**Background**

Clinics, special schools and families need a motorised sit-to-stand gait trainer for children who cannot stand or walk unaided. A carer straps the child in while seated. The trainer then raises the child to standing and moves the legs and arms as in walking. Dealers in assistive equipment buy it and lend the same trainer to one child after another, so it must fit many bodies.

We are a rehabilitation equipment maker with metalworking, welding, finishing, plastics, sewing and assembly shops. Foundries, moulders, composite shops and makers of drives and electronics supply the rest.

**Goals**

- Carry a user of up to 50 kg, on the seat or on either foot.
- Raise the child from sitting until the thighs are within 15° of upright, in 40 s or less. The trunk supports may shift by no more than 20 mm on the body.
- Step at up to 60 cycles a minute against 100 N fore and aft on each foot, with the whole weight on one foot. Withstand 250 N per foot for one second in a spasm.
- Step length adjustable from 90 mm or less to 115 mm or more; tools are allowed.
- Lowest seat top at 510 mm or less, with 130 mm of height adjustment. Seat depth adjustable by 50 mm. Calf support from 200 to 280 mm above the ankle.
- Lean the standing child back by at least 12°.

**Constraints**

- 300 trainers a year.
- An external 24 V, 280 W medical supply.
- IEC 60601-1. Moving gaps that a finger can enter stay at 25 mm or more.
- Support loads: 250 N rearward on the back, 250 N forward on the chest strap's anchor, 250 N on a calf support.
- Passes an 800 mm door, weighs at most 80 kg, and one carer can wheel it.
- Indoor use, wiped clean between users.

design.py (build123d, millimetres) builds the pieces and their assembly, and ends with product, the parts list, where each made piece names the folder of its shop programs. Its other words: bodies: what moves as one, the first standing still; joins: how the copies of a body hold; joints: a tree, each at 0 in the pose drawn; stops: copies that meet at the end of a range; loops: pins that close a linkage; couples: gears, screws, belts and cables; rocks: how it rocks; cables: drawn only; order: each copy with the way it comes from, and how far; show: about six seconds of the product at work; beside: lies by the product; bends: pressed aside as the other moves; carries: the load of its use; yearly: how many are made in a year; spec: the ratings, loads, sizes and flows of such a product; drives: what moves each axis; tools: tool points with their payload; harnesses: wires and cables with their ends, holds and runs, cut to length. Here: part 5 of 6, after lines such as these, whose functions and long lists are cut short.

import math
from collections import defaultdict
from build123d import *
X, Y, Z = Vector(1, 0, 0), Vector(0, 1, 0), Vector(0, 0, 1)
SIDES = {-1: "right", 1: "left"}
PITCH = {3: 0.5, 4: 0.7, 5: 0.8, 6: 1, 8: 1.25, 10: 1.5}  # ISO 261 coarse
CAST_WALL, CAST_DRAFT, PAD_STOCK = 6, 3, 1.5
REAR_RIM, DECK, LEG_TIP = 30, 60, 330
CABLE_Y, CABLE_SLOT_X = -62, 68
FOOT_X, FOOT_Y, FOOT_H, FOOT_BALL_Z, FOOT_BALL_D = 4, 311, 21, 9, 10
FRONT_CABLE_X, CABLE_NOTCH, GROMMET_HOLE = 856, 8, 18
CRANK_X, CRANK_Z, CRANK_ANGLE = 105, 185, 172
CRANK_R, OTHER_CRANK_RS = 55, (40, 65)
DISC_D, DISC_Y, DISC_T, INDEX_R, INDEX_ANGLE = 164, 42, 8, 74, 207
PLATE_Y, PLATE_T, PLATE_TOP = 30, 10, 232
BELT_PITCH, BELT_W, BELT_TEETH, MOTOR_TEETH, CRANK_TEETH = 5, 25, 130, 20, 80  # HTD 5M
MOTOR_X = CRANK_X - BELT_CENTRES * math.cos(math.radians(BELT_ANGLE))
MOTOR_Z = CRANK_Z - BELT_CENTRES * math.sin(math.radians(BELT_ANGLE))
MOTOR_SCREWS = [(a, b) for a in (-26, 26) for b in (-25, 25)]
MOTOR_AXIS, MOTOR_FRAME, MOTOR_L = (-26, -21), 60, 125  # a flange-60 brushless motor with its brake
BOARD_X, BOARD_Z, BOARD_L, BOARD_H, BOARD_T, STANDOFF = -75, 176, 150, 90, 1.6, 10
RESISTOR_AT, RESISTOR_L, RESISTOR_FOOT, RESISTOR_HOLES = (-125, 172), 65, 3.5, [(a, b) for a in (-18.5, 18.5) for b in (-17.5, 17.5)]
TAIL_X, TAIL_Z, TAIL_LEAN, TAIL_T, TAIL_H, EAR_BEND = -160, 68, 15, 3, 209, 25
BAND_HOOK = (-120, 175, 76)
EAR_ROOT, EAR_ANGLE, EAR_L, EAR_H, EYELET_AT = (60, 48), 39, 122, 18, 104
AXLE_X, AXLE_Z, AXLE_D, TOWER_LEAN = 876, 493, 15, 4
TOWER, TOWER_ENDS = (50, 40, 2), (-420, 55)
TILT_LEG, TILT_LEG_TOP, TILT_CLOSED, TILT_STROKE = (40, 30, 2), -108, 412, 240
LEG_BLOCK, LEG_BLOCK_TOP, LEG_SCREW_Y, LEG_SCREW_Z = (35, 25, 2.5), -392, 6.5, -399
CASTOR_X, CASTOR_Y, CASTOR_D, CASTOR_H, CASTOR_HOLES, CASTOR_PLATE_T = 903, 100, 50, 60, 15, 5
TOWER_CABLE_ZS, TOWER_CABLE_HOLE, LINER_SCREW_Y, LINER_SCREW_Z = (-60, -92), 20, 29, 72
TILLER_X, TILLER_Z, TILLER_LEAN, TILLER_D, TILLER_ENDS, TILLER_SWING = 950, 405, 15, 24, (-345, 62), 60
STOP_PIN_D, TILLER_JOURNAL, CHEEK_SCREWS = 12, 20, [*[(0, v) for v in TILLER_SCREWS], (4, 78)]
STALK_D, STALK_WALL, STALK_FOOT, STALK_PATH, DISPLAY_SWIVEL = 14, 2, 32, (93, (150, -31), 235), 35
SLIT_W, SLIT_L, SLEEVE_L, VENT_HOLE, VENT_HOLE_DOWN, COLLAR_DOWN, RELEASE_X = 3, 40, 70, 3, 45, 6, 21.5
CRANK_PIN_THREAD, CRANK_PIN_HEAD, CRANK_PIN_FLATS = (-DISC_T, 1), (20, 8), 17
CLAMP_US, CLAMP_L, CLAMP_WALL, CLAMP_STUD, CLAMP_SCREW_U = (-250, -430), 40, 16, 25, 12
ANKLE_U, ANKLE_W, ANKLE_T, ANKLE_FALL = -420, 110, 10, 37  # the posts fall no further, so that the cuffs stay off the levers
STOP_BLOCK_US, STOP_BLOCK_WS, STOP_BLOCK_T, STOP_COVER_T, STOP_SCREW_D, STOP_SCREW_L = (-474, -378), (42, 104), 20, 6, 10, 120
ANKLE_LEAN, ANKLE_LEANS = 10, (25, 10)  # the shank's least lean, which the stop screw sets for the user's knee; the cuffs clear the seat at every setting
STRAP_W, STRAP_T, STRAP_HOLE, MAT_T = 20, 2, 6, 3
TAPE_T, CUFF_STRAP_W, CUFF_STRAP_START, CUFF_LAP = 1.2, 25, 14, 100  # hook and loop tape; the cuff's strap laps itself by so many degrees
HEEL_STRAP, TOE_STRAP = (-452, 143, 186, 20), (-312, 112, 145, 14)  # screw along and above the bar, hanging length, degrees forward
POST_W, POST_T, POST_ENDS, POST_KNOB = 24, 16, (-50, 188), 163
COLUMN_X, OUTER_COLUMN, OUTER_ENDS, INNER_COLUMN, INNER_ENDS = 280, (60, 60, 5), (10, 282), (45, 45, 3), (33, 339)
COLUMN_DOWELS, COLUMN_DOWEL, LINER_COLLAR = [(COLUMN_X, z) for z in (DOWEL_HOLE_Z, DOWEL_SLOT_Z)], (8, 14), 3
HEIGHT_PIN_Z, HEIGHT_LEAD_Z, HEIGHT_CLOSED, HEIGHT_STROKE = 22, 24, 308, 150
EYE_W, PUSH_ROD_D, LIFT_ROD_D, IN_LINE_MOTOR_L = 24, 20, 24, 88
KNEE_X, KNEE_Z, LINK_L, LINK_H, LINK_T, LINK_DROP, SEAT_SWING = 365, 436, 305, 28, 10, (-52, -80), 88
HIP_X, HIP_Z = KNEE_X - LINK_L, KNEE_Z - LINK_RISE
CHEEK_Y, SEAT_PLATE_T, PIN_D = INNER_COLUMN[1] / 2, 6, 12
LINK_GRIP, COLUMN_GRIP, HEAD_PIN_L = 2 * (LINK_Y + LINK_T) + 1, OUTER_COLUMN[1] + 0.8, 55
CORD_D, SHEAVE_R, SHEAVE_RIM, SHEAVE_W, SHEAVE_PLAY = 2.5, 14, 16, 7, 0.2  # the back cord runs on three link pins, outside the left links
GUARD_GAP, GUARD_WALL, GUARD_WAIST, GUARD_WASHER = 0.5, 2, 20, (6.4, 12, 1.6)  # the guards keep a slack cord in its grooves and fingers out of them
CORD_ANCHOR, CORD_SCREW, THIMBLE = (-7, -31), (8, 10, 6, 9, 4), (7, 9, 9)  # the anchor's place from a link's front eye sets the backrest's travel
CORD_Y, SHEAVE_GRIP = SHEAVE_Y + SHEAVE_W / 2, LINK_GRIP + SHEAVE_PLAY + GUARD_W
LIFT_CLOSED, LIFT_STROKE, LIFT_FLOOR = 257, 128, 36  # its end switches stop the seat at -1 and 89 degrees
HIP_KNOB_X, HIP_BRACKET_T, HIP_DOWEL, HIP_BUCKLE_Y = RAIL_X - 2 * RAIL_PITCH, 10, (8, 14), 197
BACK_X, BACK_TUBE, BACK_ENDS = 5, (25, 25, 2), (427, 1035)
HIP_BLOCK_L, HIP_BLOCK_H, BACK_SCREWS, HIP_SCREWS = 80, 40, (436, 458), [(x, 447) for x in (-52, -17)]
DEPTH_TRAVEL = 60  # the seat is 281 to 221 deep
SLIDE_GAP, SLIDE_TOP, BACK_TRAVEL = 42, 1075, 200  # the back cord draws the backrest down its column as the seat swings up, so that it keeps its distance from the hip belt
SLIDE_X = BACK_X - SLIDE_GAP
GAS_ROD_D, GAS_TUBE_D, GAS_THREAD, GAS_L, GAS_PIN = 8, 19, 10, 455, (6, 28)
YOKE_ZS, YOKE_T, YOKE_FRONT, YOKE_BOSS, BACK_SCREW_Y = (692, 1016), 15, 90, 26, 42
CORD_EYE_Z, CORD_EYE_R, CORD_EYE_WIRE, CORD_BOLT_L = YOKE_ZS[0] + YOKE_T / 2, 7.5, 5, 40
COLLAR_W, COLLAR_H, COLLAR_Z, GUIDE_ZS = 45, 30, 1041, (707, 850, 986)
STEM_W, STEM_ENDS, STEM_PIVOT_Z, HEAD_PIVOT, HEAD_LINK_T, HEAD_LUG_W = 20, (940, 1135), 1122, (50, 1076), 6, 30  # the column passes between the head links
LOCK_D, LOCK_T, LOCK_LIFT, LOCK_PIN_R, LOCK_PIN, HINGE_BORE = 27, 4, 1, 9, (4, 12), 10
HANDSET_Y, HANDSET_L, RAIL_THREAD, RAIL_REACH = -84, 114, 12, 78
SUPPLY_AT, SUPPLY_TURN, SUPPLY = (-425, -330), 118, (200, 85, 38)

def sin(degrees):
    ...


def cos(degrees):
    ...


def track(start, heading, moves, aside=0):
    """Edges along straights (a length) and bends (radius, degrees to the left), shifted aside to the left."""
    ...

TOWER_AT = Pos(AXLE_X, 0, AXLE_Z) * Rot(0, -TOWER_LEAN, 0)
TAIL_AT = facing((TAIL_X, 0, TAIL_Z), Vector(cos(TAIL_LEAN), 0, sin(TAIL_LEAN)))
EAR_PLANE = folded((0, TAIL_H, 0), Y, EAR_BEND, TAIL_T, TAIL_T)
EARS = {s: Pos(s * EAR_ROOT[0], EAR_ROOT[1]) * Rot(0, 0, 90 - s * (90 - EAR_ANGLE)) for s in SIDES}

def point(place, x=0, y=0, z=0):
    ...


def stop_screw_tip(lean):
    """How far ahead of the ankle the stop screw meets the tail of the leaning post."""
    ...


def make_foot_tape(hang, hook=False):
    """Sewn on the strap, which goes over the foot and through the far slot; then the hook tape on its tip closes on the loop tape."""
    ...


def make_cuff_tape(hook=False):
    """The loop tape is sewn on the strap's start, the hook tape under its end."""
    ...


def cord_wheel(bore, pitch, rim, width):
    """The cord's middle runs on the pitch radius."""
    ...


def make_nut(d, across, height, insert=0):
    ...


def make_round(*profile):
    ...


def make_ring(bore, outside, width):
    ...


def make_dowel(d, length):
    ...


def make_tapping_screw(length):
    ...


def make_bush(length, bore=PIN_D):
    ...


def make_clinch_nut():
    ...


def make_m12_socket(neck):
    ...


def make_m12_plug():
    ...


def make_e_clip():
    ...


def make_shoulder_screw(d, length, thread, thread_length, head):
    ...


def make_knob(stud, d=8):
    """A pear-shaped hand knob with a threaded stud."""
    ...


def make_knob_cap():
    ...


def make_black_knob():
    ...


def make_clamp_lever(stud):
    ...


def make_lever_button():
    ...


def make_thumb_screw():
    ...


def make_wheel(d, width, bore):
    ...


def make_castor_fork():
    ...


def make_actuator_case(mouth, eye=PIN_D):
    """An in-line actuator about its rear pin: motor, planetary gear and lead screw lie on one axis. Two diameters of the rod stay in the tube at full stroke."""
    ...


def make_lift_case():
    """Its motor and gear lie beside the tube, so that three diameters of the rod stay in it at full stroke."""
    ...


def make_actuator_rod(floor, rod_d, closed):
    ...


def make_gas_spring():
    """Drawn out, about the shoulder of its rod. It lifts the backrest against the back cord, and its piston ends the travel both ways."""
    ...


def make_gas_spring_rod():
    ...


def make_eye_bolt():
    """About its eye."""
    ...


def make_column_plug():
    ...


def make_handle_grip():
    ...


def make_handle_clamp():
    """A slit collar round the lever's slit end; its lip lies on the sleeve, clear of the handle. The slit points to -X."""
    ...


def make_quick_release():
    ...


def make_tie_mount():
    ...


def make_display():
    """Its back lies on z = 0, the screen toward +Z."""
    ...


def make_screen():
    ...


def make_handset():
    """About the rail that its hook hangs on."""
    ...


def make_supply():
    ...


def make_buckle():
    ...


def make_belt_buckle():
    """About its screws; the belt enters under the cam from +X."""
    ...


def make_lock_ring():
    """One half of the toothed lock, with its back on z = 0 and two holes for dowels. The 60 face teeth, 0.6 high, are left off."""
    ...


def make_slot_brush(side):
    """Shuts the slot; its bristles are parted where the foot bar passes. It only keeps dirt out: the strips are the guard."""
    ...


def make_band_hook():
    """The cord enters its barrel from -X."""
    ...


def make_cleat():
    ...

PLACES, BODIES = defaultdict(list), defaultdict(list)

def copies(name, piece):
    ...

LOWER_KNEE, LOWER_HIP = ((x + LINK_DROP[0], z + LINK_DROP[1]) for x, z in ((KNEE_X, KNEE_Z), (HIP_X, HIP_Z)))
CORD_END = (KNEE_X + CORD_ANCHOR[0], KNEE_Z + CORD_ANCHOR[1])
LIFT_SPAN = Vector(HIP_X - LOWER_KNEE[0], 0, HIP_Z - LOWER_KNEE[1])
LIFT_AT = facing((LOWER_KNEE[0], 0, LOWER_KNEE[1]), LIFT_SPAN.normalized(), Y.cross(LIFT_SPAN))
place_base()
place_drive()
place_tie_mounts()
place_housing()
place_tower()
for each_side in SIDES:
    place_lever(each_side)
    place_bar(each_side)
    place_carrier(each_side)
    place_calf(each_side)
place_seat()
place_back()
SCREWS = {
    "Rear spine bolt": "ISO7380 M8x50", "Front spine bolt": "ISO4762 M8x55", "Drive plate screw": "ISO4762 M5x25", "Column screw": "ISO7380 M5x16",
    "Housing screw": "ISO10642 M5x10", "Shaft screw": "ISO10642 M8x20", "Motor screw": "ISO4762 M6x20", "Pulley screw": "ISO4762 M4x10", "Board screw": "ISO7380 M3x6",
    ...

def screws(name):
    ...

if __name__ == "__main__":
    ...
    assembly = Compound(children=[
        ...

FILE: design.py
        *copies("Right slot brush", make_slot_brush(-1)),  # Right slot brush
        *copies("Left slot brush", make_slot_brush(1)),  # Left slot brush
        *copies("Band hook", make_band_hook()),  # Band hook
        *copies("Eyelet", make_round((2.8, -3), (4, -3), (4, 0), (8, 0), (7, 1.5), (2.8, 1.5, 1))),  # Eyelet
        *copies("Ear screw", make_tapping_screw(13)),  # Ear screw
        *copies("Cap screw", make_tapping_screw(13)),  # Cap screw
        *copies("Cover screw", make_tapping_screw(6.5)),  # Cover screw
        *copies("Band cleat", make_cleat()),  # Band cleat
        *copies("Stop button", make_round((0, -30), (7.4, -30), (7.4, -10), (8, -10), (8, 0), (10, 0), (10, 5), (6, 5), (6, 13), (0, 13))),  # Stop button
        *copies("Stop button head", make_round((0, 13), (15, 13, 1), (15, 25, 5), (0, 27))),  # Stop button head
        *copies("Stop button nut", make_ring(16, 20, 4)),  # Stop button nut
        *copies("Power socket", make_m12_socket(14)),  # Power socket
        *copies("Handset socket", make_m12_socket(12)),  # Handset socket
        *copies("Power plug", make_round((6, 5), (8, 5), (8, 40, 3), (5, 52), (0, 52), (0, 13), (6, 13))),  # Power plug
        *copies("Handset plug", make_m12_plug()),  # Handset plug
        *copies("Lift socket", make_m12_socket(12)),  # Lift socket
        *copies("Lift plug", make_m12_plug()),  # Lift plug
        *copies("Power supply", make_supply()),  # Power supply
        *copies("Display", make_display()),  # Display
        *copies("Display screen", make_screen()),  # Display screen
        *copies("Tilt actuator", make_actuator_case(-LEG_BLOCK_TOP - 2, AXLE_D)),  # Tilt actuator
        *copies("Tilt actuator rod", make_actuator_rod(16 + IN_LINE_MOTOR_L, PUSH_ROD_D, TILT_CLOSED)),  # Tilt actuator rod
        *copies("Height actuator", make_actuator_case(HEIGHT_CLOSED - 12)),  # Height actuator
        *copies("Height actuator rod", make_actuator_rod(16 + IN_LINE_MOTOR_L, PUSH_ROD_D, HEIGHT_CLOSED)),  # Height actuator rod
        *copies("Lift actuator", make_lift_case()),  # Lift actuator
        *copies("Lift actuator rod", make_actuator_rod(LIFT_FLOOR, LIFT_ROD_D, LIFT_CLOSED)),  # Lift actuator rod
        *copies("Leg pin", make_dowel(PIN_D, LEG_BLOCK[0])),  # Leg pin
        *copies("Head pin", make_dowel(PIN_D, HEAD_PIN_L)),  # Head pin
        *copies("Gas spring", make_gas_spring()),  # Gas spring
        *copies("Gas spring rod", make_gas_spring_rod()),  # Gas spring rod
        *copies("Gas spring pin", make_dowel(*GAS_PIN)),  # Gas spring pin
        *copies("Cord screw", make_shoulder_screw(*CORD_SCREW)),  # Cord screw
        *copies("Cord thimble", cord_wheel(CORD_SCREW[0] + 0.2, *THIMBLE)),  # Cord thimble
        *copies("Cord eye bolt", make_eye_bolt()),  # Cord eye bolt
        *copies("Cord nut", make_nut(6, 10, 5.2)),  # Cord nut
        *copies("Guard washer", make_ring(*GUARD_WASHER)),  # Guard washer
        *copies("Column plug", make_column_plug()),  # Column plug
        *copies("Head spacer", make_ring(6.4, STEM_W, (HEAD_LUG_W - STEM_W) / 2)),  # Head spacer
        *copies("Hip washer", make_ring(8.4, 16, 1.6)),  # Hip washer
        *copies("Column dowel", make_dowel(*COLUMN_DOWEL)),  # Column dowel
        *copies("Hip dowel", make_dowel(*HIP_DOWEL)),  # Hip dowel
        *copies("Bracket dowel", make_dowel(*LOCK_PIN)),  # Bracket dowel
        *copies("Knuckle dowel", make_dowel(*LOCK_PIN)),  # Knuckle dowel
        *copies("Fixed lock ring", make_lock_ring()),  # Fixed lock ring
        *copies("Turning lock ring", make_lock_ring()),  # Turning lock ring
        *copies("Castor fork", make_castor_fork()),  # Castor fork
        *copies("Castor wheel", make_wheel(CASTOR_D, 18, 6.1)),  # Castor wheel
        *copies("Tiller grip", make_round((11.7, -98), (13.5, -98), (15, -45, 200), (14.5, 4, 4), (0, 4), (0, 0), (11.7, 0))),  # Tiller grip

        *copies("Tiller stop pin", make_dowel(STOP_PIN_D, 60)),  # Tiller stop pin
        *copies("Handle clamp", make_handle_clamp()),  # Handle clamp
        *copies("Quick release", make_quick_release()),  # Quick release
        *copies("Clinch nut", make_clinch_nut()),  # Clinch nut
        *copies("Tail nut", make_clinch_nut()),  # Tail nut
        *copies("Tie mount", make_tie_mount()),  # Tie mount
        *copies("Handle grip", make_handle_grip()),  # Handle grip
        *copies("Handle plug", make_round((0, -12), (9.5, -12), (10.54, -10), (10.54, 0), (13, 0), (13, 5, 2.5), (0, 5))),  # Handle plug
        *copies("Bar bush", make_bush(9)),  # Bar bush
        *copies("Ankle bush", make_bush(7)),  # Ankle bush
        *copies("Link bush", make_bush(9)),  # Link bush
        *copies("Black knob", make_black_knob()),  # Black knob
        *copies("Heel loop tape", make_foot_tape(HEEL_STRAP[2])),  # Heel loop tape
        *copies("Toe loop tape", make_foot_tape(TOE_STRAP[2])),  # Toe loop tape
        *copies("Foot hook tape", make_foot_tape(HEEL_STRAP[2], hook=True)),  # Foot hook tape
        *copies("Cuff loop tape", make_cuff_tape()),  # Cuff loop tape
        *copies("Cuff hook tape", make_cuff_tape(hook=True)),  # Cuff hook tape
        *copies("Ankle screw", make_shoulder_screw(12, POST_T + 2.2, 10, ANKLE_T, 5)),  # Ankle screw
        *copies("Stop knob", make_knob(STOP_SCREW_L, STOP_SCREW_D)),  # Stop knob
        *copies("Stop knob cap", make_knob_cap()),  # Stop knob cap
        *copies("Hand knob", make_knob(16)),  # Hand knob
        *copies("Hand knob cap", make_knob_cap()),  # Hand knob cap
        *copies("Cuff knob", make_knob(30)),  # Cuff knob
        *copies("Cuff knob cap", make_knob_cap()),  # Cuff knob cap
        *copies("Column clip", make_e_clip()),  # Column clip
        *copies("Link clip", make_e_clip()),  # Link clip
        *copies("Seat buckle", make_buckle()),  # Seat buckle
        *copies("Belt buckle", make_belt_buckle()),  # Belt buckle
        *copies("Handset", make_handset()),  # Handset
        *copies("Thumb screw", make_thumb_screw()),  # Thumb screw
        *copies("Clamp lever", make_clamp_lever(55)),  # Clamp lever
        *copies("Clamp lever button", make_lever_button()),  # Clamp lever button
        *copies("Head lever", make_clamp_lever(45)),  # Head lever
        *copies("Head lever button", make_lever_button()),  # Head lever button
        *screws("Rear spine bolt"),  # Rear spine bolt
        *screws("Front spine bolt"),  # Front spine bolt
        *screws("Drive plate screw"),  # Drive plate screw
        *screws("Column screw"),  # Column screw
        *screws("Housing screw"),  # Housing screw
        *screws("Shaft screw"),  # Shaft screw
        *screws("Motor screw"),  # Motor screw
        *screws("Pulley screw"),  # Pulley screw
        *screws("Board screw"),  # Board screw
        *screws("Panel foot screw"),  # Panel foot screw
        *screws("Rear panel screw"),  # Rear panel screw
        *screws("Strip screw"),  # Strip screw
        *screws("Lid screw"),  # Lid screw
        *screws("Inner strip screw"),  # Inner strip screw
        *screws("Cleat screw"),  # Cleat screw
        *screws("Flange screw"),  # Flange screw
        *screws("Rim screw"),  # Rim screw
        *screws("Liner screw"),  # Liner screw
        *screws("Axle screw"),  # Axle screw
        *screws("Display screw"),  # Display screw
        *screws("Bracket screw"),  # Bracket screw
        *screws("Castor screw"),  # Castor screw
        *screws("Tiller screw"),  # Tiller screw
        *screws("Fork screw"),  # Fork screw
        *screws("Head screw"),  # Head screw
        *screws("Clamp screw"),  # Clamp screw
        *screws("Short clamp screw"),  # Short clamp screw
        *screws("Carrier screw"),  # Carrier screw
        *screws("Footplate screw"),  # Footplate screw
        *screws("Strap screw"),  # Strap screw
        *screws("Ankle plate screw"),  # Ankle plate screw
        *screws("Stop block screw"),  # Stop block screw
        *screws("Bar stop screw"),  # Bar stop screw
        *screws("Cuff screw"),  # Cuff screw
        *screws("Pan screw"),  # Pan screw
        *screws("Buckle screw"),  # Buckle screw
        *screws("Rail screw"),  # Rail screw
        *screws("Belt screw"),  # Belt screw
        *screws("Hip screw"),  # Hip screw
        *screws("Back column screw"),  # Back column screw
        *screws("Yoke set screw"),  # Yoke set screw
        *screws("Rod screw"),  # Rod screw
        *screws("Back plate screw"),  # Back plate screw
        *screws("Head bolt"),  # Head bolt
        *screws("Head plate screw"),  # Head plate screw
        *screws("Chest arm screw"),  # Chest arm screw
        *screws("Chest belt screw"),  # Chest belt screw
        *screws("Hip buckle screw"),  # Hip buckle screw
        *screws("Leg screw"),  # Leg screw
        *screws("Resistor screw"),  # Resistor screw
        *screws("Stop block bolt"),  # Stop block bolt
        *screws("Guide screw"),  # Guide screw
        *screws("Cord bracket screw"),  # Cord bracket screw
        *screws("Guard screw"),  # Guard screw
    ])

# ---------------------------------------------------------------- the product

ALU, ALU_SHEET, PROFILE, CAST = "aluminium 6061-T6", "aluminium 5052-H32", "aluminium 6063-T6", "aluminium A356"
STEEL, SHEET, C45, INOX_SHEET, INOX_BAR, POM = "mild steel S235", "steel DC01", "steel C45", "stainless steel 304", "stainless steel 303", "acetal (POM)"
WHITE, DARK, BLACK, ORANGE, PAD, WEBBING, RUBBER = "#f2f2f4 paint", "black paint", "#17181c plastic", "#f06a10 plastic", "#1b1d22 rubber", "black fabric", "black rubber"
TOUGH = "alloy steel 42CrMo4"  # bought quenched and tempered
BRIGHT, INOX, ZINC = "aluminium", "stainless steel", "zinc steel"

MADE = {
    "Rear base": (CAST, WHITE), "Front base": (CAST, WHITE), "Spine": (STEEL, WHITE), "Spine sleeve": (INOX_BAR, INOX), "Right drive plate": (ALU, BRIGHT),
    "Left drive plate": (ALU, BRIGHT), "Bearing housing": (ALU, BRIGHT), "Crankshaft": (C45, "blackened steel"), "Crank disc": (C45, ZINC), "Shaft cap": (INOX_BAR, INOX),
    "Crank pin": (TOUGH, "blackened steel"), "Control board": ("FR4", "green plastic"), "Right panel": (SHEET, WHITE), "Left panel": (SHEET, WHITE),
    "Rear panel": (SHEET, WHITE), "Lid": ("ABS", BLACK), "Disc cover": ("ABS", BLACK), "Cover back": ("ABS", BLACK), "Cover ring": ("ABS", BLACK),
    "Slot strip": ("ABS", BLACK), "Ear cover": ("ABS", BLACK), "Band roller": (POM, BLACK), "Tower": (STEEL, WHITE), "Tower flange": (STEEL, WHITE),
    "Leg liner": ("PA12", BLACK), "Tower cap": ("PA12", BLACK), "Right tower cover": ("ABS", BLACK), "Left tower cover": ("ABS", BLACK), "Tilt leg": (STEEL, WHITE),
    "Castor plate": (STEEL, WHITE), "Lever axle": (TOUGH, "blackened steel"), "Axle spacer": (INOX_BAR, INOX), "Bearing spacer": (INOX_BAR, INOX),
    "Axle cap": (INOX_BAR, INOX), "Tiller cheek": (STEEL, WHITE), "Cheek cover": ("ABS", BLACK), "Tiller block": (ALU, BRIGHT), "Tiller tube": (STEEL, WHITE),
    "Display stalk": ("mild steel S355", DARK), "Display bracket": (ALU, DARK), "Lever tube": (STEEL, WHITE), "Lever fork": (STEEL, WHITE), "Lever hub": (STEEL, WHITE),
    "Bearing cup": (INOX_BAR, INOX), "Fork pin": (INOX_BAR, INOX), "Handle sleeve": (ALU, BRIGHT), "Handle": (INOX_SHEET, INOX), "Foot bar": (PROFILE, BRIGHT),
    "Right bar head": (ALU, BRIGHT), "Left bar head": (ALU, BRIGHT), "Bar clamp": (ALU, BRIGHT), "Cross beam": (ALU, BRIGHT), "Foot carrier": (ALU_SHEET, WHITE),
    "Footplate": (ALU_SHEET, WHITE), "Heel cup": (ALU_SHEET, WHITE), "Sole mat": ("rubber EPDM", RUBBER), "Heel strap": ("fabric", WEBBING),
    "Toe strap": ("fabric", WEBBING), "Ankle plate": (ALU, BRIGHT), "Stop block": (ALU, BRIGHT), "Calf post": (ALU, BRIGHT), "Calf slide": (PROFILE, BRIGHT),
    "Cuff block": (ALU, BRIGHT), "Cuff shell": ("ABS", "white plastic"), "Cuff pad": ("foam", PAD), "Cuff strap": ("fabric", WEBBING), "Outer column": (STEEL, ZINC),
    "Column liner": ("PA12", BLACK), "Inner column": (STEEL, ZINC), "Knee plate": (STEEL, ZINC), "Seat link": (STEEL, DARK), "Link pin": (TOUGH, "blackened steel"),
    "Column pin": (INOX_BAR, INOX), "Eye spacer": (POM, BLACK), "Hip plate": (STEEL, DARK), "Hip block": (ALU, DARK),
    "Seat pan": (ALU, DARK), "Seat cushion": ("foam", PAD), "Hip rail": (INOX_SHEET, INOX), "Hip bracket": (ALU, DARK), "Hip pad": ("foam", PAD),
    "Hip belt": ("fabric", WEBBING), "Belt plate": (INOX_SHEET, INOX), "Back column": (INOX_SHEET, INOX), "Back core": (INOX_BAR, INOX), "Back yoke": (ALU, BRIGHT),
    "Back rod": (ALU, BRIGHT), "Back plate": (ALU, DARK), "Back pad": ("foam", PAD), "Column collar": (ALU, BRIGHT), "Head stem": (ALU, BRIGHT),
    "Head link": (ALU, BRIGHT), "Head lug": (ALU, BRIGHT), "Head plate": (ALU_SHEET, DARK), "Headrest": ("foam", PAD), "Handset rail": (INOX_SHEET, INOX),
    "Chest bracket": (ALU, BRIGHT), "Chest knuckle": (ALU, BRIGHT), "Chest arm": (ALU_SHEET, DARK), "Chest pad": ("foam", PAD), "Chest belt": ("fabric", WEBBING),
    "Pin spacer": (C45, "blackened steel"), "Inner slot strip": ("ABS", BLACK), "Leg block": (ALU, BRIGHT), "Column spacer": (POM, BLACK), "Rod spacer": (POM, BLACK),
    "Hinge sleeve": (INOX_BAR, INOX), "Hinge nut": (INOX_BAR, INOX), "Chest belt plate": (SHEET, DARK), "Stop cover": (ALU, BRIGHT), "Knee bridge": (STEEL, ZINC),
    "Back slide": (INOX_SHEET, INOX), "Back guide": (POM, BLACK), "Sheave pin": (TOUGH, "blackened steel"), "Cord sheave": (POM, BLACK), "Hip cord guard": ("PA12", BLACK),
    "Knee cord guard": ("PA12", BLACK), "Cord bracket": (INOX_SHEET, INOX),
}


def thread(male, d, start, end, pitch=None):
    on_axis = lambda p: p if isinstance(p, tuple) else (0, 0, p)
    return {"male": male, "d": d, "pitch": pitch or PITCH[d], "from": on_axis(start), "to": on_axis(end)}


def unit(name, material, finish, grams, *threads, **more):
    return {"bought": name, "material": material, "finish": finish, "grams": grams, **({"threads": list(threads)} if threads else {}), **more}


GEAR_MOTOR = "brushless gear motor 24 V 200 W 10 A, flange 60 x 125 long, 0.64 N m at 3000 rpm, right-angle gearbox 12.5:1, 6.5 N m, spring-applied brake 24 V 0.3 A 1.3 N m, Hall sensors"
TILT_DRIVE = "in-line linear actuator 24 V 2 A, 1500 N, 8 mm/s, stroke 240, rear eye 15, self-locking, end switches, reed pulse sensor"
HEIGHT_DRIVE = "in-line linear actuator 24 V 2 A, 1500 N, 8 mm/s, stroke 150, self-locking, end switches, reed pulse sensor"
LIFT_DRIVE = "parallel-motor linear actuator 24 V 3 A, 4500 N, 5 mm/s, stroke 128, self-locking, safety nut, end switches, reed pulse sensor"
GAS_SPRING = "gas spring 8 x 19, stroke 200, 150 N, damped, eye 6 and stud M8"
STOP_UNIT = "latching mushroom stop switch for a 16 mm hole, 1 NC, 24 V 3 A"
CASTOR = "fixed castor 50 x 18, rubber, two tapped holes M5, 40 kg"
SWIVEL_FOOT = "ball-jointed levelling foot M8 x 20, base 40 with non-slip rubber sole, swivels 30 degrees, 200 kg"
TOOTHED_LOCK = "toothed locking joint 27 x 8, hardened steel, 60 face teeth, with parting spring, holds 50 N m at 2.3 kN"
CUFF_KNOB = "pear knob with snap-on cap, stud M8 x 30"
KNOB, LONG_KNOB, CLAMP_LEVER = "pear knob with snap-on cap, stud M8 x 16", "pear knob with snap-on cap, stud M10 x 120 of class 8.8 with a flat end and a locking patch", "adjustable clamping lever with push button M6 x 55, lever 63 mm"
HEAD_LEVER = "adjustable clamping lever with push button M6 x 45, lever 63 mm"
COLLAR, DISPLAY_UNIT = "quick-release seat collar for a 32 mm tube, 4 kN", "training display 5 V 1 W, serial"
bush = lambda length: unit(f"flanged composite bush 12 x 14 x {length}, flange 20", "mild steel strip with sintered bronze and PTFE lining", "tin-plated steel", 4)
tape = lambda kind, width, grams: unit(f"sew-on {kind} tape, {width} wide", "fabric", WEBBING, grams, flexible=True)

PIECES = {
    **{name: {"folder": name.lower().replace(" ", "_"), "material": material, "finish": finish} for name, (material, finish) in MADE.items()},
    **{name: {"bought": size, "finish": INOX} for name, size in SCREWS.items()},
    **{name: {"bought": size} for name, size in {
        "Spine nut": "ISO7040 M8", "Foot nut": "ISO4032 M8", "Ring nut": "ISO10511 M4", "Ankle plate nut": "ISO7040 M5", "Footplate nut": "ISO10511 M4", "Sensor nut": "ISO4035 M8x1",
        "Clinch nut": "CLINCH M4", "Tail nut": "CLINCH M4", "Head washer": "ISO7089 M6", "Cap screw": "TAPPING 3.5x13", "Cover screw": "TAPPING 3.5x6.5",
        "Main bearing outer ring": "BEARING 6204", "Main bearing inner ring": "BEARING 6204", "Pin bearing outer ring": "BEARING 6001", "Pin bearing inner ring": "BEARING 6001",
        "Strap nut": "ISO10511 M4", "Hip buckle nut": "ISO7040 M5", "Ring stud": "STUD M4x20", "Motor washer": "ISO7089 M6", "Ear screw": "TAPPING 3.5x13",
        "Column dowel": "ISO2338 8x14", "Hip dowel": "ISO2338 8x14", "Bracket dowel": "ISO2338 4x12", "Knuckle dowel": "ISO2338 4x12",
        "Leg pin": "ISO2338 12x35", "Tiller stop pin": "ISO2338 12x60", "Head pin": "ISO2338 12x55", "Gas spring pin": "ISO2338 6x28", "Hip washer": "ISO7089 M8",
        "Column clip": "DIN6799 9", "Link clip": "DIN6799 9", "Cord nut": "ISO4032 M6", "Guard washer": "ISO7089 M6"}.items()},
    "Levelling foot": unit(SWIVEL_FOOT, "zinc steel", ZINC, 15, thread(True, 8, 0, 20)),
    "Foot base": unit(SWIVEL_FOOT, "pa6 and rubber", "white plastic", 10),
    "Bearing shim": unit("shim ring 40 x 47 x 1.2", "steel", "steel", 4),
    "Wave spring": unit("bearing preload wave washer 40 x 46.4 x 0.5, four waves, free height 2.5, 110 N/mm", "spring steel", "steel", 1.7, flexible=True),
    "Brake resistor": unit("aluminium-housed braking resistor 10 ohm 100 W, with a thermal cut-out of 80 C in series, and leads", "aluminium", "gold", 120),
    "Lever bush": unit("flanged composite bush 18 x 20 x 17, flange 26", "mild steel strip with sintered bronze and PTFE lining", "tin-plated steel", 9),
    "Fixed lock ring": unit(TOOTHED_LOCK, "steel", "steel", 16),
    "Turning lock ring": unit(TOOTHED_LOCK, "steel", "steel", 16),
    "Belt buckle": unit("screw-on cam buckle for 50 mm webbing, 2.5 kN", "zinc", DARK, 90),
    "Cuff knob": unit(CUFF_KNOB, "pa6", BLACK, 45, thread(True, 8, 0, -30)),
    "Cuff knob cap": unit(CUFF_KNOB, "pa6", ORANGE, 2),
    "Wheel axle": unit("low-head shoulder screw 10 x 22, M8", "stainless steel", INOX, 24, thread(True, 8, 0, -13)),
    "Rear wheel": unit("wheel 75 x 22, rubber on nylon, bore 10, 60 kg", "rubber", RUBBER, 92),
    "Crank pulley": unit("timing pulley HTD 5M, 80 teeth, 25 mm belt, bore 25, keyway", "aluminium 6061", BRIGHT, 880),
    "Motor pulley": unit("timing pulley HTD 5M, 20 teeth, 25 mm belt, bore 12, keyway", "steel", ZINC, 120),
    "Pulley key": unit("parallel key DIN6885 A 8 x 7 x 25, steel C45", C45, "steel", 10),
    "Disc key": unit("parallel key DIN6885 B 6 x 6 x 14, steel C45", C45, "steel", 4),
    "Gear motor": unit(GEAR_MOTOR, "steel", DARK, 3000, *[thread(False, 6, (a, b, 0), (a, b, -12)) for a, b in MOTOR_SCREWS]),
    "Motor shaft": unit(GEAR_MOTOR, "steel", "steel", 73, thread(False, 4, 54, 42)),
    "Pulley washer": unit("mudguard washer 4.3 x 20 x 1.5", "steel", ZINC, 3.5),
    "Toothed belt": unit(f"timing belt round-tooth {BELT_PITCH} mm, {BELT_W} wide, endless, {BELT_TEETH * BELT_PITCH} long, {BELT_TEETH} teeth", "rubber", RUBBER, 55, flexible=True),
    "Index sensor": unit("inductive proximity sensor M8 x 1, 24 V, NPN, range 2 mm", "stainless steel", INOX, 8, thread(True, 8, 0, 22, 1)),
    "Standoff": unit("brass board pillar M3, 10 high, with a stud of 6", "brass", "brass", 2.2, thread(True, 3, 0, -6), thread(False, 3, STANDOFF, 3)),
    "Column grommet": unit("cable grommet, bore 14, for a hole of 18 in a wall of 5", "rubber", RUBBER, 1.5),
    "Cable brush": unit("brush cable entry, snaps into a cut-out of 48 x 22", "pa6", BLACK, 3),
    "Base grommet": unit("cable grommet, bore 14, for a hole of 18 in a wall of 6", "rubber", RUBBER, 1.6),
    "Tower grommet": unit("cable grommet, bore 16, for a hole of 20 in a wall of 2", "rubber", RUBBER, 1.2),
    "Heat pad": unit("self-adhesive thermal gap pad 40 x 18 x 10, 3 W/m K", "silicone rubber", "grey rubber", 18),
    **{f"{side.title()} slot brush": unit("self-adhesive strip brush, nylon bristles, 25 high, 190 long", "pa6", BLACK, 7, flexible=True) for side in SIDES.values()},
    "Band hook": unit("hook for 3 mm elastic cord", "pa6", BLACK, 2),
    "Strap eyelet": unit("flanged spacer eyelet 4.2 x 6 x 4.1, flange 12", "stainless steel", INOX, 1.2),
    "Eyelet": unit("cord eyelet 5.6 x 8, flange 16", "stainless steel", INOX, 2),
    "Band cleat": unit("jam cleat for 3 to 6 mm cord", "pa6", BLACK, 5),
    "Stop button": unit(STOP_UNIT, "pa6", "yellow plastic", 10, thread(True, 16, -10, 0, 1)),
    "Stop button head": unit(STOP_UNIT, "pa6", "red plastic", 6),
    "Stop button nut": unit(STOP_UNIT, "pa6", "grey plastic", 1.5, thread(False, 16, 0, 4, 1)),
    "Power socket": unit("M12 power panel connector, L-coded, 63 V 16 A, M16 x 1.5, with leads", "brass", "chrome", 24, thread(True, 16, -14, 0, 1.5), thread(True, 12, 4, 13, 1)),
    "Power plug": unit("M12 power cable plug, L-coded, 63 V 16 A", "pa6", BLACK, 22, thread(False, 12, 5, 13, 1)),
    "Handset socket": unit("M12 panel connector, 4 pins, M16 x 1.5, with leads", "brass", "chrome", 22, thread(True, 16, -12, 0, 1.5), thread(True, 12, 4, 13, 1)),
    "Handset plug": unit("M12 cable plug, 4 pins", "pa6", BLACK, 14, thread(False, 12, 5, 13, 1)),
    "Lift socket": unit("M12 panel connector, T-coded, 4 pins, 12 A, M16 x 1.5, with leads", "brass", "chrome", 22, thread(True, 16, -12, 0, 1.5), thread(True, 12, 4, 13, 1)),
    "Lift plug": unit("M12 cable plug, T-coded, 4 pins, 12 A", "pa6", BLACK, 14, thread(False, 12, 5, 13, 1)),
    "Panel nut": unit("panel nut M16 x 1.5", "brass", "chrome", 3, thread(False, 16, 0, 3, 1.5)),
    "Power supply": unit("medical desktop power supply 230 V to 24 V, 11.7 A, 280 W, class II", "pc", BLACK, 1100),
    "Display": unit(DISPLAY_UNIT, "abs", "#9a9ca0 plastic", 130, *[thread(False, 3, (s * 18, 0, 0), (s * 18, 0, 6)) for s in SIDES]),
    "Display screen": unit(DISPLAY_UNIT, "glass", "#3c4446 plastic", 16),
    "Handset": unit("wired handset 5 V, ten keys, with hook", "abs", BLACK, 120),
    "Tilt actuator": unit(TILT_DRIVE, "steel", DARK, 750),
    "Tilt actuator rod": unit(TILT_DRIVE, "stainless steel", "chrome", 330),
    "Height actuator": unit(HEIGHT_DRIVE, "steel", DARK, 680),
    "Height actuator rod": unit(HEIGHT_DRIVE, "stainless steel", "chrome", 240),
    "Lift actuator": unit(LIFT_DRIVE, "steel", DARK, 1400),
    "Lift actuator rod": unit(LIFT_DRIVE, "stainless steel", "chrome", 350),
    "Castor fork": unit(CASTOR, "zinc steel", ZINC, 70, *[thread(False, 5, (s * CASTOR_HOLES, 0, 0), (s * CASTOR_HOLES, 0, -5)) for s in SIDES]),
    "Castor wheel": unit(CASTOR, "rubber", RUBBER, 32),
    "Tiller grip": unit("push-on hand grip for 24 mm tube, 100 long", "rubber", RUBBER, 28),
    "Handle clamp": unit(COLLAR, "aluminium", DARK, 34, thread(False, 6, (-RELEASE_X, 1.5, 0), (-RELEASE_X, 13, 0))),
    "Quick release": unit(COLLAR, "aluminium", DARK, 18, thread(True, 6, -12, -32)),
    "Tie mount": unit("self-adhesive cable tie mount 19 x 19", "pa6", BLACK, 0.7),
    "Handle grip": unit("foam grip hose for 25 mm tube, 38 outside, 580 long", "foam", PAD, 60),
    "Handle plug": unit("tube end plug for tube dia. 25 x 2, ribbed", "LDPE", BLACK, 4),
    "Bar bush": bush(9), "Ankle bush": bush(7), "Link bush": bush(9),
    "Heel loop tape": tape("loop", STRAP_W, 3), "Toe loop tape": tape("loop", STRAP_W, 2.6), "Foot hook tape": tape("hook", STRAP_W, 0.5),
    "Cuff loop tape": tape("loop", CUFF_STRAP_W, 1.3), "Cuff hook tape": tape("hook", CUFF_STRAP_W, 1.3),
    "Gas spring": unit(GAS_SPRING, "steel", DARK, 170),
    "Gas spring rod": unit(GAS_SPRING, "steel", "chrome", 95, thread(True, 8, 0, -GAS_THREAD)),
    "Cord screw": unit("low-head shoulder screw 8 x 10, M6 x 9", "stainless steel", INOX, 10, thread(True, CORD_SCREW[2], 0, -CORD_SCREW[3])),
    "Cord thimble": unit("round thimble for cord to 3 mm, 18 x 9, bore 8.2", "pa6", BLACK, 2),
    "Cord eye bolt": unit("eye bolt M6 x 40, closed eye 10", "stainless steel", INOX, 16, thread(True, 6, CORD_EYE_R + CORD_EYE_WIRE / 2, CORD_EYE_R + CORD_EYE_WIRE / 2 + CORD_BOLT_L)),
    "Column plug": unit("tube end plug for square tube 25 x 25 x 2, ribbed", "LDPE", BLACK, 4),
    "Head spacer": unit("spacer 6.4 x 20 x 5", "aluminium", BRIGHT, 4),
    "Ankle screw": unit("low-head shoulder screw 12 x 18, M10 x 10, plain head turned to 18 h9", "stainless steel", INOX, 31, thread(True, 10, 0, -10)),
    "Black knob": unit("pear knob, stud M8 x 25", "pa6", BLACK, 32, thread(True, 8, 0, -CLAMP_STUD)),
    "Hand knob": unit(KNOB, "pa6", BLACK, 40, thread(True, 8, 0, -16)),
    "Hand knob cap": unit(KNOB, "pa6", ORANGE, 2),
    "Stop knob": unit(LONG_KNOB, "steel and pa6", BLACK, 105, thread(True, STOP_SCREW_D, 0, -STOP_SCREW_L)),
    "Stop knob cap": unit(LONG_KNOB, "pa6", ORANGE, 2),
    "Clamp lever": unit(CLAMP_LEVER, "steel and pa6", BLACK, 40, thread(True, 6, 0, -55)),
    "Clamp lever button": unit(CLAMP_LEVER, "pa6", "red plastic", 1),
    "Head lever": unit(HEAD_LEVER, "steel and pa6", BLACK, 38, thread(True, 6, 0, -45)),
    "Head lever button": unit(HEAD_LEVER, "pa6", "red plastic", 1),
    "Thumb screw": unit("thumb screw M6 x 12, plastic head 16", "steel", "#8c1c20 plastic", 5, thread(True, 6, 0, -12)),
    "Seat buckle": unit("strap anchor buckle for 25 mm webbing", "pa6", BLACK, 16),
}
PIECES["Crank pin"]["threads"] = [thread(True, 10, *CRANK_PIN_THREAD)]
PIECES["Crank disc"]["threads"] = [thread(False, 10, (CRANK_R, 0, DISC_Y), (CRANK_R, 0, DISC_Y + DISC_T))]
PIECES["Handset rail"]["threads"] = [thread(True, 8, -RAIL_THREAD, 0)]
PIECES["Back yoke"]["threads"] = [thread(False, 8, (-SLIDE_GAP, YOKE_BOSS, YOKE_T / 2), (-SLIDE_GAP, YOKE_BOSS - RAIL_THREAD, YOKE_T / 2))]


def xyz(vector):
    return [round(c, 6) + 0 for c in Vector(vector)]


def place_of(copy):
    name, n = copy.rsplit("-", 1)
    return PLACES[name][int(n) - 1]


def way_of(copy, own=Z):
    """A direction of the copy's own frame, as it stands in the product."""
    return point(place_of(copy), *own) - place_of(copy).position


def of(name, body=None, side=0):
    """The copies of a piece: all, those of one body, or those on one side."""
    every = [f"{name}-{n + 1}" for n in range(len(PLACES[name]))]
    return [copy for copy in every if (not body or copy in BODIES[body]) and side * place_of(copy).position.Y >= 0]


def joined(how, name, carrier):
    """Joins the copies of a piece, in turn, to those of the piece that carries them."""
    return [[copy, of(carrier)[k * len(of(carrier)) // len(of(name))], how] for k, copy in enumerate(of(name))]


# Supply rails
#   24 V, 11.7 A from the power supply through the power socket to J1 and a 15 A fuse
#   motor rail, 24 V, through relay K1, which closes once the rail is precharged
#     the stop button on J2 works twice without software: it drops K1, and it inhibits all four drivers; the controller reads it too
#     brushless crank motor 10 A: a three-phase four-quadrant bridge on J7, commutated by its Hall sensors
#     what it feeds back goes through a chopper and a 3 A fuse into the brake resistor on J12; a chopper stuck on gives it 58 W of its 100, until its cut-out opens
#     lift actuator 3 A: two BTN8982 behind a 4 A fuse on J10; tilt and height actuators 2 A: a DRV8870 on J5 and a DRV8871 on J4; all with their pulse inputs
#     the actuators run only while a key is held, and the controller stops lift and tilt when their current jumps
#     the crank runs alone; its peak of 20 A lasts a second and is pulsed at half duty or less, which takes 10 A from the supply
#   24 V, 1.5 A for the stop loop, the precharge, the crank motor's brake on J8 and the index sensor on J3
#   5 V, 1 A from U1 for the controller, the display on J6, the Hall sensors on J8 and the handset on J9

def on_board(ref, **more):
    return {"board": "Control board-1", "ref": ref, **more}


def wire_end(copy, by, at, out, **more):
    """An end on a bought unit, given in the unit's own frame."""
    return {"on": copy, "by": by, "at": xyz(point(place_of(copy), *at)), "out": xyz(way_of(copy, out)), **more}


def tie(n, d, aside=0):
    mount = f"Tie mount-{n}"
    return {"tie": mount, "at": xyz(point(place_of(mount), z=(3 if aside else 4.5) + d / 2) + Y * aside), "along": xyz(way_of(mount, X))}


def base_ties(d, aside):
    return {name: tie(n, d, aside) for n, name in enumerate(("tower top", "tower foot", "under column", "under crank", "deck"), 1)}


def through_deck(aside):
    return [[CABLE_SLOT_X - a, CABLE_Y + aside, DECK - CAST_WALL / 2 + a] for a in (-8, 0, 8)]


def base_way(aside):
    """Down the tower, through the spine, under the rear base and up through its deck."""
    spots = [(FRONT_CABLE_X, 0, 122), (FRONT_CABLE_X, 0, 90), (843, 0, 52), (800, 0, 38), (570, 2, 34), (420, 2, 35), (350, -4, 38), (322 - aside, -28, 37), (296 - aside, -55, 35)]
    return ["tower top", 116, "tower foot", 835, *[[x, y + aside, z] for x, y, z in spots], "under column", 122, "under crank", 128, *through_deck(aside), "deck"]


def in_tower(*spots):
    return [xyz(point(TOWER_AT, *spot)) for spot in spots]


def actuator_cable(name, start, end, amps):
    cores = [["GND", "1", "1", "blue", 0.01], [f"{name}_PULSE", "2", "2", "white", 0.01], [f"{name}_OUT2", "3", "3", "black", amps], [f"{name}_OUT1", "4", "4", "red", amps]]
    return {"kind": "4x0.34 flex cable", "d": 5.2, "from": start, "to": end, "cores": cores}


def serial_cores(name, amps):
    return [["+5V", "1", "1", "brown", amps], [f"{name}_TX", "2", "2", "white", 0.01], ["GND", "3", "3", "blue", amps], [f"{name}_RX", "4", "4", "black", 0.01]]


STALK_WAY = [xyz(point(TOWER_AT, (edge @ k).X, 0, (edge @ k).Y)) for edge in track((0, STALK_FOOT), 90, STALK_PATH)[::-1] for k in (1, 0.5)]
HARNESSES = [
    {"name": "Crank motor", "after": "@crank drive",
     "ends": {"board": on_board("J7"), "motor": wire_end("Gear motor-1", "lead", (-41, 118, MOTOR_AXIS[1] + MOTOR_FRAME / 2), Z, pitch=3.8)},
     "runs": [{"via": ["board", 135, [-119, -40, 258], [-112, -5, 238], "motor"], "cover": "twisted"}],
     "wires": [[f"MOTOR_{phase}", f"board.{n}", f"motor.{n}", f"AWG16 silicone {colour}", 10] for n, (phase, colour) in enumerate(zip("UVW", ("red", "white", "black")), 1)]},
    {"name": "Hall sensors", "after": "@crank drive",
     "ends": {"board": on_board("J8"), "halls": wire_end("Gear motor-1", "lead", (MOTOR_AXIS[0], 140, MOTOR_AXIS[1] + MOTOR_FRAME / 2), Z)},
     "runs": [["board", 120, [-93, -30, 258], [-94, 4, 245], "halls"]],
     "cables": [{"kind": "7x0.14 screened cable", "d": 4.6, "from": "board", "to": "halls",
                 "cores": [["+5V", "1", "1", "brown", 0.03], ["HALL_U", "2", "2", "white", 0.01], ["GND", "3", "3", "blue", 0.03], ["HALL_V", "4", "4", "black", 0.01],
                           ["HALL_W", "5", "5", "green", 0.01], ["STOP", "6", "6", "pink", 0.3], ["BRAKE", "7", "7", "grey", 0.3]]}]},
    {"name": "Brake resistor", "after": "@crank drive",
     "ends": {"board": on_board("J12", keyed="red housing and label"), "resistor": wire_end("Brake resistor-1", "lead", (0, -RESISTOR_L / 2, 13), -Y, pitch=4)},
     "runs": [{"via": ["board", 85, [-135, -40, 250], [-130, -19, 238], "resistor"], "cover": "twisted"}],
     "wires": [["DUMP_VM", "board.1", "resistor.1", "AWG22 silicone red", 2.8], ["DUMP", "board.2", "resistor.2", "AWG22 silicone black", 2.8]]},
    {"name": "Index sensor", "after": "@crank drive",
     "ends": {"board": on_board("J3"), "sensor": wire_end("Index sensor-1", "lead", (0, 0, 26), Z)}, "holds": {"plate": tie(6, 3.5)},
     "runs": [["sensor", 90, [24, 4, 147], [4, -18, 140], "plate", 125, [-52, -24, 122], [-60, -34, 92], [-63, -53, 100], "board"]],
     "cables": [{"kind": "3x0.14 cable", "d": 3.5, "from": "board", "to": "sensor", "cores": [["+24L", "1", "1", "brown", 0.02], ["GND", "2", "3", "blue", 0.02], ["INDEX", "3", "2", "black", 0.01]]}]},
    {"name": "Display", "after": "Spine nut-8",
     "ends": {"display": wire_end("Display-1", "lead", (0, 55, -10), -Y), "board": on_board("J6", fitted_in_place=True)}, "holds": base_ties(3.9, -4.7),
     "runs": [["display", 690, *STALK_WAY, *in_tower((0, 0, 34), (-15, -3, 6), (-20.5, -7, -20), (-20, -6, -46), (-28, -4, -68), (-34, -7, -90), (-33, -4, -140)), *base_way(-4.7),
               115, [-38, -60, 82], "board"]],
     "cables": [{"kind": "4x0.14 cable", "d": 3.9, "from": "board", "to": "display", "cores": serial_cores("DISPLAY", 0.2)}]},
    {"name": "Tilt actuator", "after": "Spine nut-8",
     "ends": {"tilt": wire_end("Tilt actuator-1", "lead", (-17.5, 0, -TOWER_CABLE_ZS[1] - 4), -X), "board": on_board("J5", fitted_in_place=True, keyed="blue housing and label")},
     "holds": base_ties(5.2, 0),
     "runs": [["tilt", 110, *in_tower((-41, 2, -104), (-37, 3, -145)), *base_way(0), 97, [-24, -55, 82], "board"]],
     "cables": [actuator_cable("TILT", "board", "tilt", 2)]},
    {"name": "Height actuator", "after": "Spine nut-8",
     "ends": {"height": wire_end("Height actuator-1", "lead", (-10, 0, HEIGHT_LEAD_Z - HEIGHT_PIN_Z), -X), "board": on_board("J4", fitted_in_place=True, keyed="black housing and label")},
     "holds": {"under crank": tie(4, 5.2, 5.4), "deck": tie(5, 5.2, 5.4)},
     "runs": [["height", 167, [240, 0, 24], [205, -25, 25], [170, -55, 35], "under crank", 128, *through_deck(6), "deck", 76, [-12, -60, 87], "board"]],
     "cables": [actuator_cable("HEIGHT", "board", "height", 2)]},
    {"name": "Power inlet", "after": "@right panel",
     "ends": {"board": on_board("J1"), "socket": wire_end("Power socket-1", "lead", (0, 0, -14), -Z, pitch=4)},
     "runs": [{"via": ["socket", 150, [-85, -45, 64], [-125, -42, 78], "board"], "cover": "twisted"}],
     "wires": [["GND", "board.1", "socket.3", "AWG16 silicone black", 11.7], ["VIN", "board.2", "socket.1", "AWG16 silicone red", 11.7]]},
    {"name": "Stop button", "after": "@right panel",
     "ends": {"board": on_board("J2"), "button": wire_end("Stop button-1", "solder", (0, 0, -30), -Z, pitch=5)},
     "runs": [{"via": ["button", 110, [-90, -42, 84], [-112, -44, 84], [-110, -54, 108], "board"], "cover": "twisted"}],
     "wires": [["+24L", "board.1", "button.1", "AWG22 yellow", 0.45], ["STOP", "board.2", "button.2", "AWG22 orange", 0.45]]},
    {"name": "Handset socket", "after": "@lid",
     "ends": {"board": on_board("J9"), "socket": wire_end("Handset socket-1", "lead", (0, 0, -12), -Z, pitch=1.6)},
     "runs": [{"via": ["socket", 115, [-100, -76, 240], [-76, -80, 250], [-61, -62, 246], "board"], "cover": "twisted"}],
     "wires": [[name, f"board.{pin}", f"socket.{pin}", f"AWG24 {colour}", amps] for name, pin, _, colour, amps in serial_cores("HANDSET", 0.02)]},
    {"name": "Lift socket", "after": "@lid",
     "ends": {"board": on_board("J10", out=xyz(Z)), "socket": wire_end("Lift socket-1", "lead", (0, 0, -12), -Z, pitch=1.8)},
     "runs": [{"via": ["socket", 125, [-2, -78, 238], [-18, -80, 250], [-32, -64, 250], "board"], "cover": "twisted"}],
     "wires": [[name, f"board.{pin}", f"socket.{pin}", f"AWG22 {colour}", amps] for name, pin, _, colour, amps in actuator_cable("LIFT", "board", "socket", 3)["cores"]]},
    {"name": "Lift actuator", "after": "Lift plug-1",
     "ends": {"plug": wire_end("Lift socket-1", "M12 4", (0, 0, 46), Z, drawn="Lift plug-1", keyed="T-coded"), "lift": wire_end("Lift actuator-1", "lead", (-17, 0, 95), -X)},
     "runs": [["plug", 475, [10, -77, 362], [52, -90, 360], [110, -125, 318], [190, -135, 300], [222, -70, 288], "lift"]],
     "cables": [actuator_cable("LIFT", "plug", "lift", 3)]},
    {"name": "Handset",
     "ends": {"plug": wire_end("Handset socket-1", "M12 4", (0, 0, 46), Z, drawn="Handset plug-1"), "handset": wire_end("Handset-1", "lead", (0, 0, -HANDSET_L), -Z)},
     "runs": [["plug", 1220, [-105, -95, 362], [-105, -135, 320], [-100, -145, 160], [-68, -145, 105], [-35, -138, 170], [SLIDE_X, -100, 560], "handset"]],
     "cables": [{"kind": "4x0.14 flex cable", "d": 3.9, "from": "plug", "to": "handset", "cores": serial_cores("HANDSET", 0.02)}]},
    {"name": "Supply lead",
     "ends": {"supply": wire_end("Power supply-1", "lead", (-SUPPLY[0] / 2 - 20, 0, SUPPLY[2] / 2), -X), "plug": wire_end("Power socket-1", "M12 power", (0, 0, 52), Z, drawn="Power plug-1")},
     "runs": [["supply", 630, [-320, -495, 5], [-240, -515, 4], [-155, -460, 4], [-95, -350, 4], [-72, -235, 25], "plug"]],
     "cables": [{"kind": "2x1.5 cable", "d": 6.9, "from": "supply", "to": "plug", "cores": [["VIN", "1", "1", "brown", 11.7], ["GND", "2", "3", "blue", 11.7]]}]},
    {"name": "Mains lead",
     "ends": {"supply": wire_end("Power supply-1", "lead", (SUPPLY[0] / 2 + 20, 0, SUPPLY[2] / 2), X), "wall": {"by": "open", "at": [-700, -70, 3], "out": xyz(X)}},
     "runs": [["supply", 310, [-525, -150, 4], [-580, -85, 3], "wall"]],
     "cables": [{"kind": "2x0.75 cable", "d": 5.6, "from": "supply", "to": "wall", "cores": [["L", "1", "1", "brown", 1.4], ["N", "2", "2", "blue", 1.4]]}]},
]


def band_half(s):
    """The elastic band from its loose end through an eyelet and past the roller toward the other ear. In use each end is hooked into a cuff."""
    ear = TAIL_AT * Location(EAR_PLANE) * EARS[s] * Pos(0, 0, TAIL_T)
    x, y, z = BAND_HOOK
    spots = [(x, s * y, z), (-135, s * 160, 250)]
    spots += [point(ear, EYELET_AT - 8, 0, EAR_H + 22), point(ear, EYELET_AT, 0, EAR_H), point(ear, EYELET_AT - 20, 0, 7), point(ear, 0, -s * 9, 7), point(ear, -32, 0, 6)]
    return [["frame", xyz(spot)] for spot in spots]

def cord_run(swing=0, drop=0):
    """The back cord in side view: its sheaves as (centre, radius, negative if it passes clockwise), the headings of its straights, and its length."""
    swung = lambda x, z: Vector(KNEE_X, KNEE_Z) + Vector(x - KNEE_X, z - KNEE_Z).rotate(Axis.Z, -swing)
    hip = swung(HIP_X, HIP_Z)
    sheaves = [(hip + Vector(LINK_DROP), SHEAVE_R), (hip, -SHEAVE_R), (Vector(LOWER_KNEE), SHEAVE_R)]
    way = [(hip + Vector(SLIDE_X - HIP_X, CORD_EYE_Z - CORD_EYE_R - HIP_Z - drop), 0), *sheaves, (swung(*CORD_END), 0)]
    spans = [(b - a, q - r) for (a, r), (b, q) in zip(way, way[1:])]
    headings = [math.degrees(math.atan2(span.Y, span.X) - math.asin(step / span.length)) for span, step in spans]
    wraps = sum(r * math.radians(after - before) for (_, r), before, after in zip(sheaves, headings, headings[1:]))
    return sheaves, headings, wraps + sum(math.sqrt(span.length**2 - step**2) for span, step in spans)


def back_cord():
    """From the backrest's eye bolt under the lower hip sheave, over the hip sheave and under the knee sheave to the seat link's heel. The linkage's diagonal grows as the seat rises, and takes it in."""
    sheaves, headings, _ = cord_run()
    bodies = (["back"] * 4, ["back"] * 3 + ["seat"], ["lower links"] * 3 + ["seat column"])
    spots = [["backrest", xyz((SLIDE_X, CORD_Y, CORD_EYE_Z - CORD_EYE_R))]]
    for (centre, r), before, after, on in zip(sheaves, headings, headings[1:], bodies):
        for k, body in enumerate(on):
            h = before + (after - before) * k / (len(on) - 1)
            spots.append([body, xyz((centre.X + r * sin(h), CORD_Y, centre.Y - r * cos(h))), xyz((cos(h), 0, sin(h)))])
    return spots + [["seat", xyz((CORD_END[0], CORD_Y, CORD_END[1]))]]


CORD_DROP = BACK_TRAVEL + cord_run(SEAT_SWING, BACK_TRAVEL)[2] - cord_run()[2]  # a little short of the gas spring's stroke, so that the lift never pulls it against its end
JOINS = [
    *joined("weld", "Tower", "Tower flange"), *joined("weld", "Tilt leg", "Castor plate"), *joined("weld", "Lever fork", "Lever tube"), *joined("weld", "Lever hub", "Lever tube"),
    *joined("weld", "Heel cup", "Footplate"), *joined("weld", "Knee plate", "Inner column"), *joined("weld", "Knee plate", "Knee bridge"),
    *joined("press", "Leg pin", "Leg block"), *joined("press", "Hinge nut", "Chest bracket"), *joined("press", "Hip dowel", "Hip bracket"),
    *[[ring, f"{side.title()} bar head-1", "press"] for side in SIDES.values() for ring in of("Pin bearing outer ring", f"{side} bar")],
    # Wrapped bushes, m6 dowels and clinch nuts are sold over size; they are drawn at their nominal sizes
    *joined("press", "Bar bush", "Foot bar"), *joined("press", "Ankle bush", "Calf post"), *joined("press", "Link bush", "Seat link"),
    *joined("press", "Knee plate", "Head pin"), *joined("press", "Gas spring pin", "Back slide"),
    *joined("press", "Tiller cheek", "Tiller stop pin"), *joined("press", "Lever bush", "Lever hub"), *joined("press", "Handle plug", "Handle"), *joined("press", "Handle grip", "Handle"),
    *joined("press", "Tiller grip", "Tiller tube"), *joined("press", "Column plug", "Back column"), *joined("press", "Tail nut", "Rear panel"),
    *joined("press", "Bracket dowel", "Chest bracket"), *joined("press", "Knuckle dowel", "Chest knuckle"),
    *[[dowel, f"{side.title()} drive plate-1", "press"] for s, side in SIDES.items() for dowel in of("Column dowel", side=s)],
    *joined("snap", "Column grommet", "Outer column"), *joined("snap", "Tower grommet", "Tower"), *joined("snap", "Base grommet", "Front base"), *joined("snap", "Cable brush", "Rear base"),
    *[[nut, f"{side.title()} panel-1", "press"] for s, side in SIDES.items() for nut in of("Clinch nut", side=s) + of("Ring stud", side=s)],
    *joined("clamp", "Handle clamp", "Lever tube"), *joined("clamp", "Lever tube", "Handle sleeve"), *joined("clamp", "Handle sleeve", "Handle"),
    *[[mount, f"{carrier}-1", "glue"] for mount, carrier in zip(of("Tie mount"), 2 * ["Tower"] + 3 * ["Rear base"] + ["Right drive plate"])],
    *joined("glue", "Display stalk", "Tower cap"), *joined("glue", "Cover back", "Disc cover"), *joined("glue", "Cheek cover", "Tiller cheek"), *joined("glue", "Heat pad", "Right drive plate"),
    ["Right slot brush-1", "Slot strip-1", "glue"], ["Left slot brush-1", "Slot strip-2", "glue"],
    *joined("glue", "Eyelet", "Ear cover"), *joined("glue", "Sole mat", "Footplate"), *joined("glue", "Cuff pad", "Cuff shell"),
    *joined("glue", "Cuff strap", "Cuff shell"),  # a patch of hook tape keeps the closed strap in its place
    *joined("sew", "Cuff loop tape", "Cuff strap"), *joined("sew", "Cuff hook tape", "Cuff strap"), *joined("sew", "Heel loop tape", "Heel strap"), *joined("sew", "Toe loop tape", "Toe strap"),
    *[[tape, strap, "sew"] for tape, strap in zip(of("Foot hook tape"), ("Heel strap-1", "Toe strap-1", "Heel strap-2", "Toe strap-2"))],
    *joined("glue", "Seat cushion", "Seat pan"), *joined("glue", "Hip pad", "Hip bracket"), *joined("glue", "Back pad", "Back plate"), *joined("glue", "Headrest", "Head plate"),
    *joined("glue", "Chest pad", "Chest arm"), ["Handset-1", "Handset rail-1", "rests"],
    # Removable threadlocker, on the threads that turn or rock with every step
    *joined("glue", "Chest belt screw", "Chest arm"), *joined("glue", "Shaft screw", "Crankshaft"), *joined("glue", "Pulley screw", "Motor shaft"), *joined("glue", "Head screw", "Foot bar"),
    *joined("glue", "Fork screw", "Fork pin"), *joined("glue", "Axle screw", "Lever axle"), *joined("glue", "Ankle screw", "Ankle plate"), *joined("glue", "Wheel axle", "Rear base"),
    ["Guard screw-1", "Seat link-2", "glue"], ["Cord screw-1", "Seat link-4", "glue"], ["Cord bracket screw-1", "Back yoke-1", "glue"],
]


def hinge(name, on, moves, at, axis=Y, **more):
    return {"name": name, "type": "hinge", "on": on, "moves": moves, "at": xyz(at), "axis": xyz(axis), **more}


def slide(name, on, moves, at, axis, **more):
    return {**hinge(name, on, moves, at, axis, **more), "type": "slide"}


def stop(joint, at, *between):
    return {"joint": joint, "at": at, "between": list(between)}


def loop(first, second, at):
    return {"between": [first, second], "at": xyz(at), "axis": xyz(Y)}


def pair(joint, value):
    return {f"{side} {joint}": value for side in SIDES.values()}


def tilt(stroke):
    """The angle by which the tilt leg tips the whole frame back on the balls of its two feet."""
    castor = Vector(CASTOR_X - FOOT_X, 0, CASTOR_D / 2 - FOOT_BALL_Z) - TOWER_UP * stroke
    return math.degrees(math.atan2(-castor.Z, castor.X) - math.asin((FOOT_BALL_Z - CASTOR_D / 2) / castor.length))


TOWER_UP = way_of("Tower-1")
STOP_SCREW_IN, STOP_SCREW_BACK = (360 * (stop_screw_tip(lean) - stop_screw_tip(ANKLE_LEAN)) / PITCH[STOP_SCREW_D] for lean in ANKLE_LEANS)
# Handles, hip support, chest brackets and headrest slide or turn when their knobs or screws are loose; they are drawn clamped
JOINTS = [
    hinge("crank", "frame", "crank", (CRANK_X, 0, CRANK_Z)),
    hinge("motor shaft", "frame", "motor shaft", (MOTOR_X, PLATE_Y, MOTOR_Z)),
    slide("seat height", "frame", "seat column", (COLUMN_X, 0, OUTER_ENDS[1]), Z, range=[0, HEIGHT_STROKE]),
    hinge("stand up", "seat column", "seat", (KNEE_X, 0, KNEE_Z), range=[0, SEAT_SWING]),
    hinge("hip", "seat", "back", (HIP_X, 0, HIP_Z)),
    slide("seat depth", "back", "back column", (HIP_SCREWS[1][0], 0, HIP_SCREWS[1][1]), X, range=[0, DEPTH_TRAVEL], holds_by=["Hip plate-1", "Hip block-1"]),
    # The seat draws the backrest down by the back cord; the gas spring keeps the cord taut and lifts the backrest again
    slide("back slide", "back column", "backrest", (BACK_X, 0, GUIDE_ZS[1]), Z, range=[-BACK_TRAVEL, 0]),
    hinge("lower links", "seat column", "lower links", LIFT_AT.position),
    hinge("lift pivot", "seat column", "lift actuator", LIFT_AT.position),
    slide("lift stroke", "lift actuator", "lift rod", point(LIFT_AT, z=LIFT_CLOSED - 20), LIFT_SPAN.normalized(), range=[LIFT_CLOSED - LIFT_SPAN.length, LIFT_CLOSED - LIFT_SPAN.length + LIFT_STROKE]),
    slide("tilt leg", "frame", "tilt leg", point(TOWER_AT, z=TOWER_ENDS[0]), -TOWER_UP, range=[0, TILT_STROKE]),
    hinge("tiller", "frame", "tiller", TOWER_AT.position, range=[-TILLER_SWING, 0], holds_by="hand"),  # let go, it falls back on its stop
]
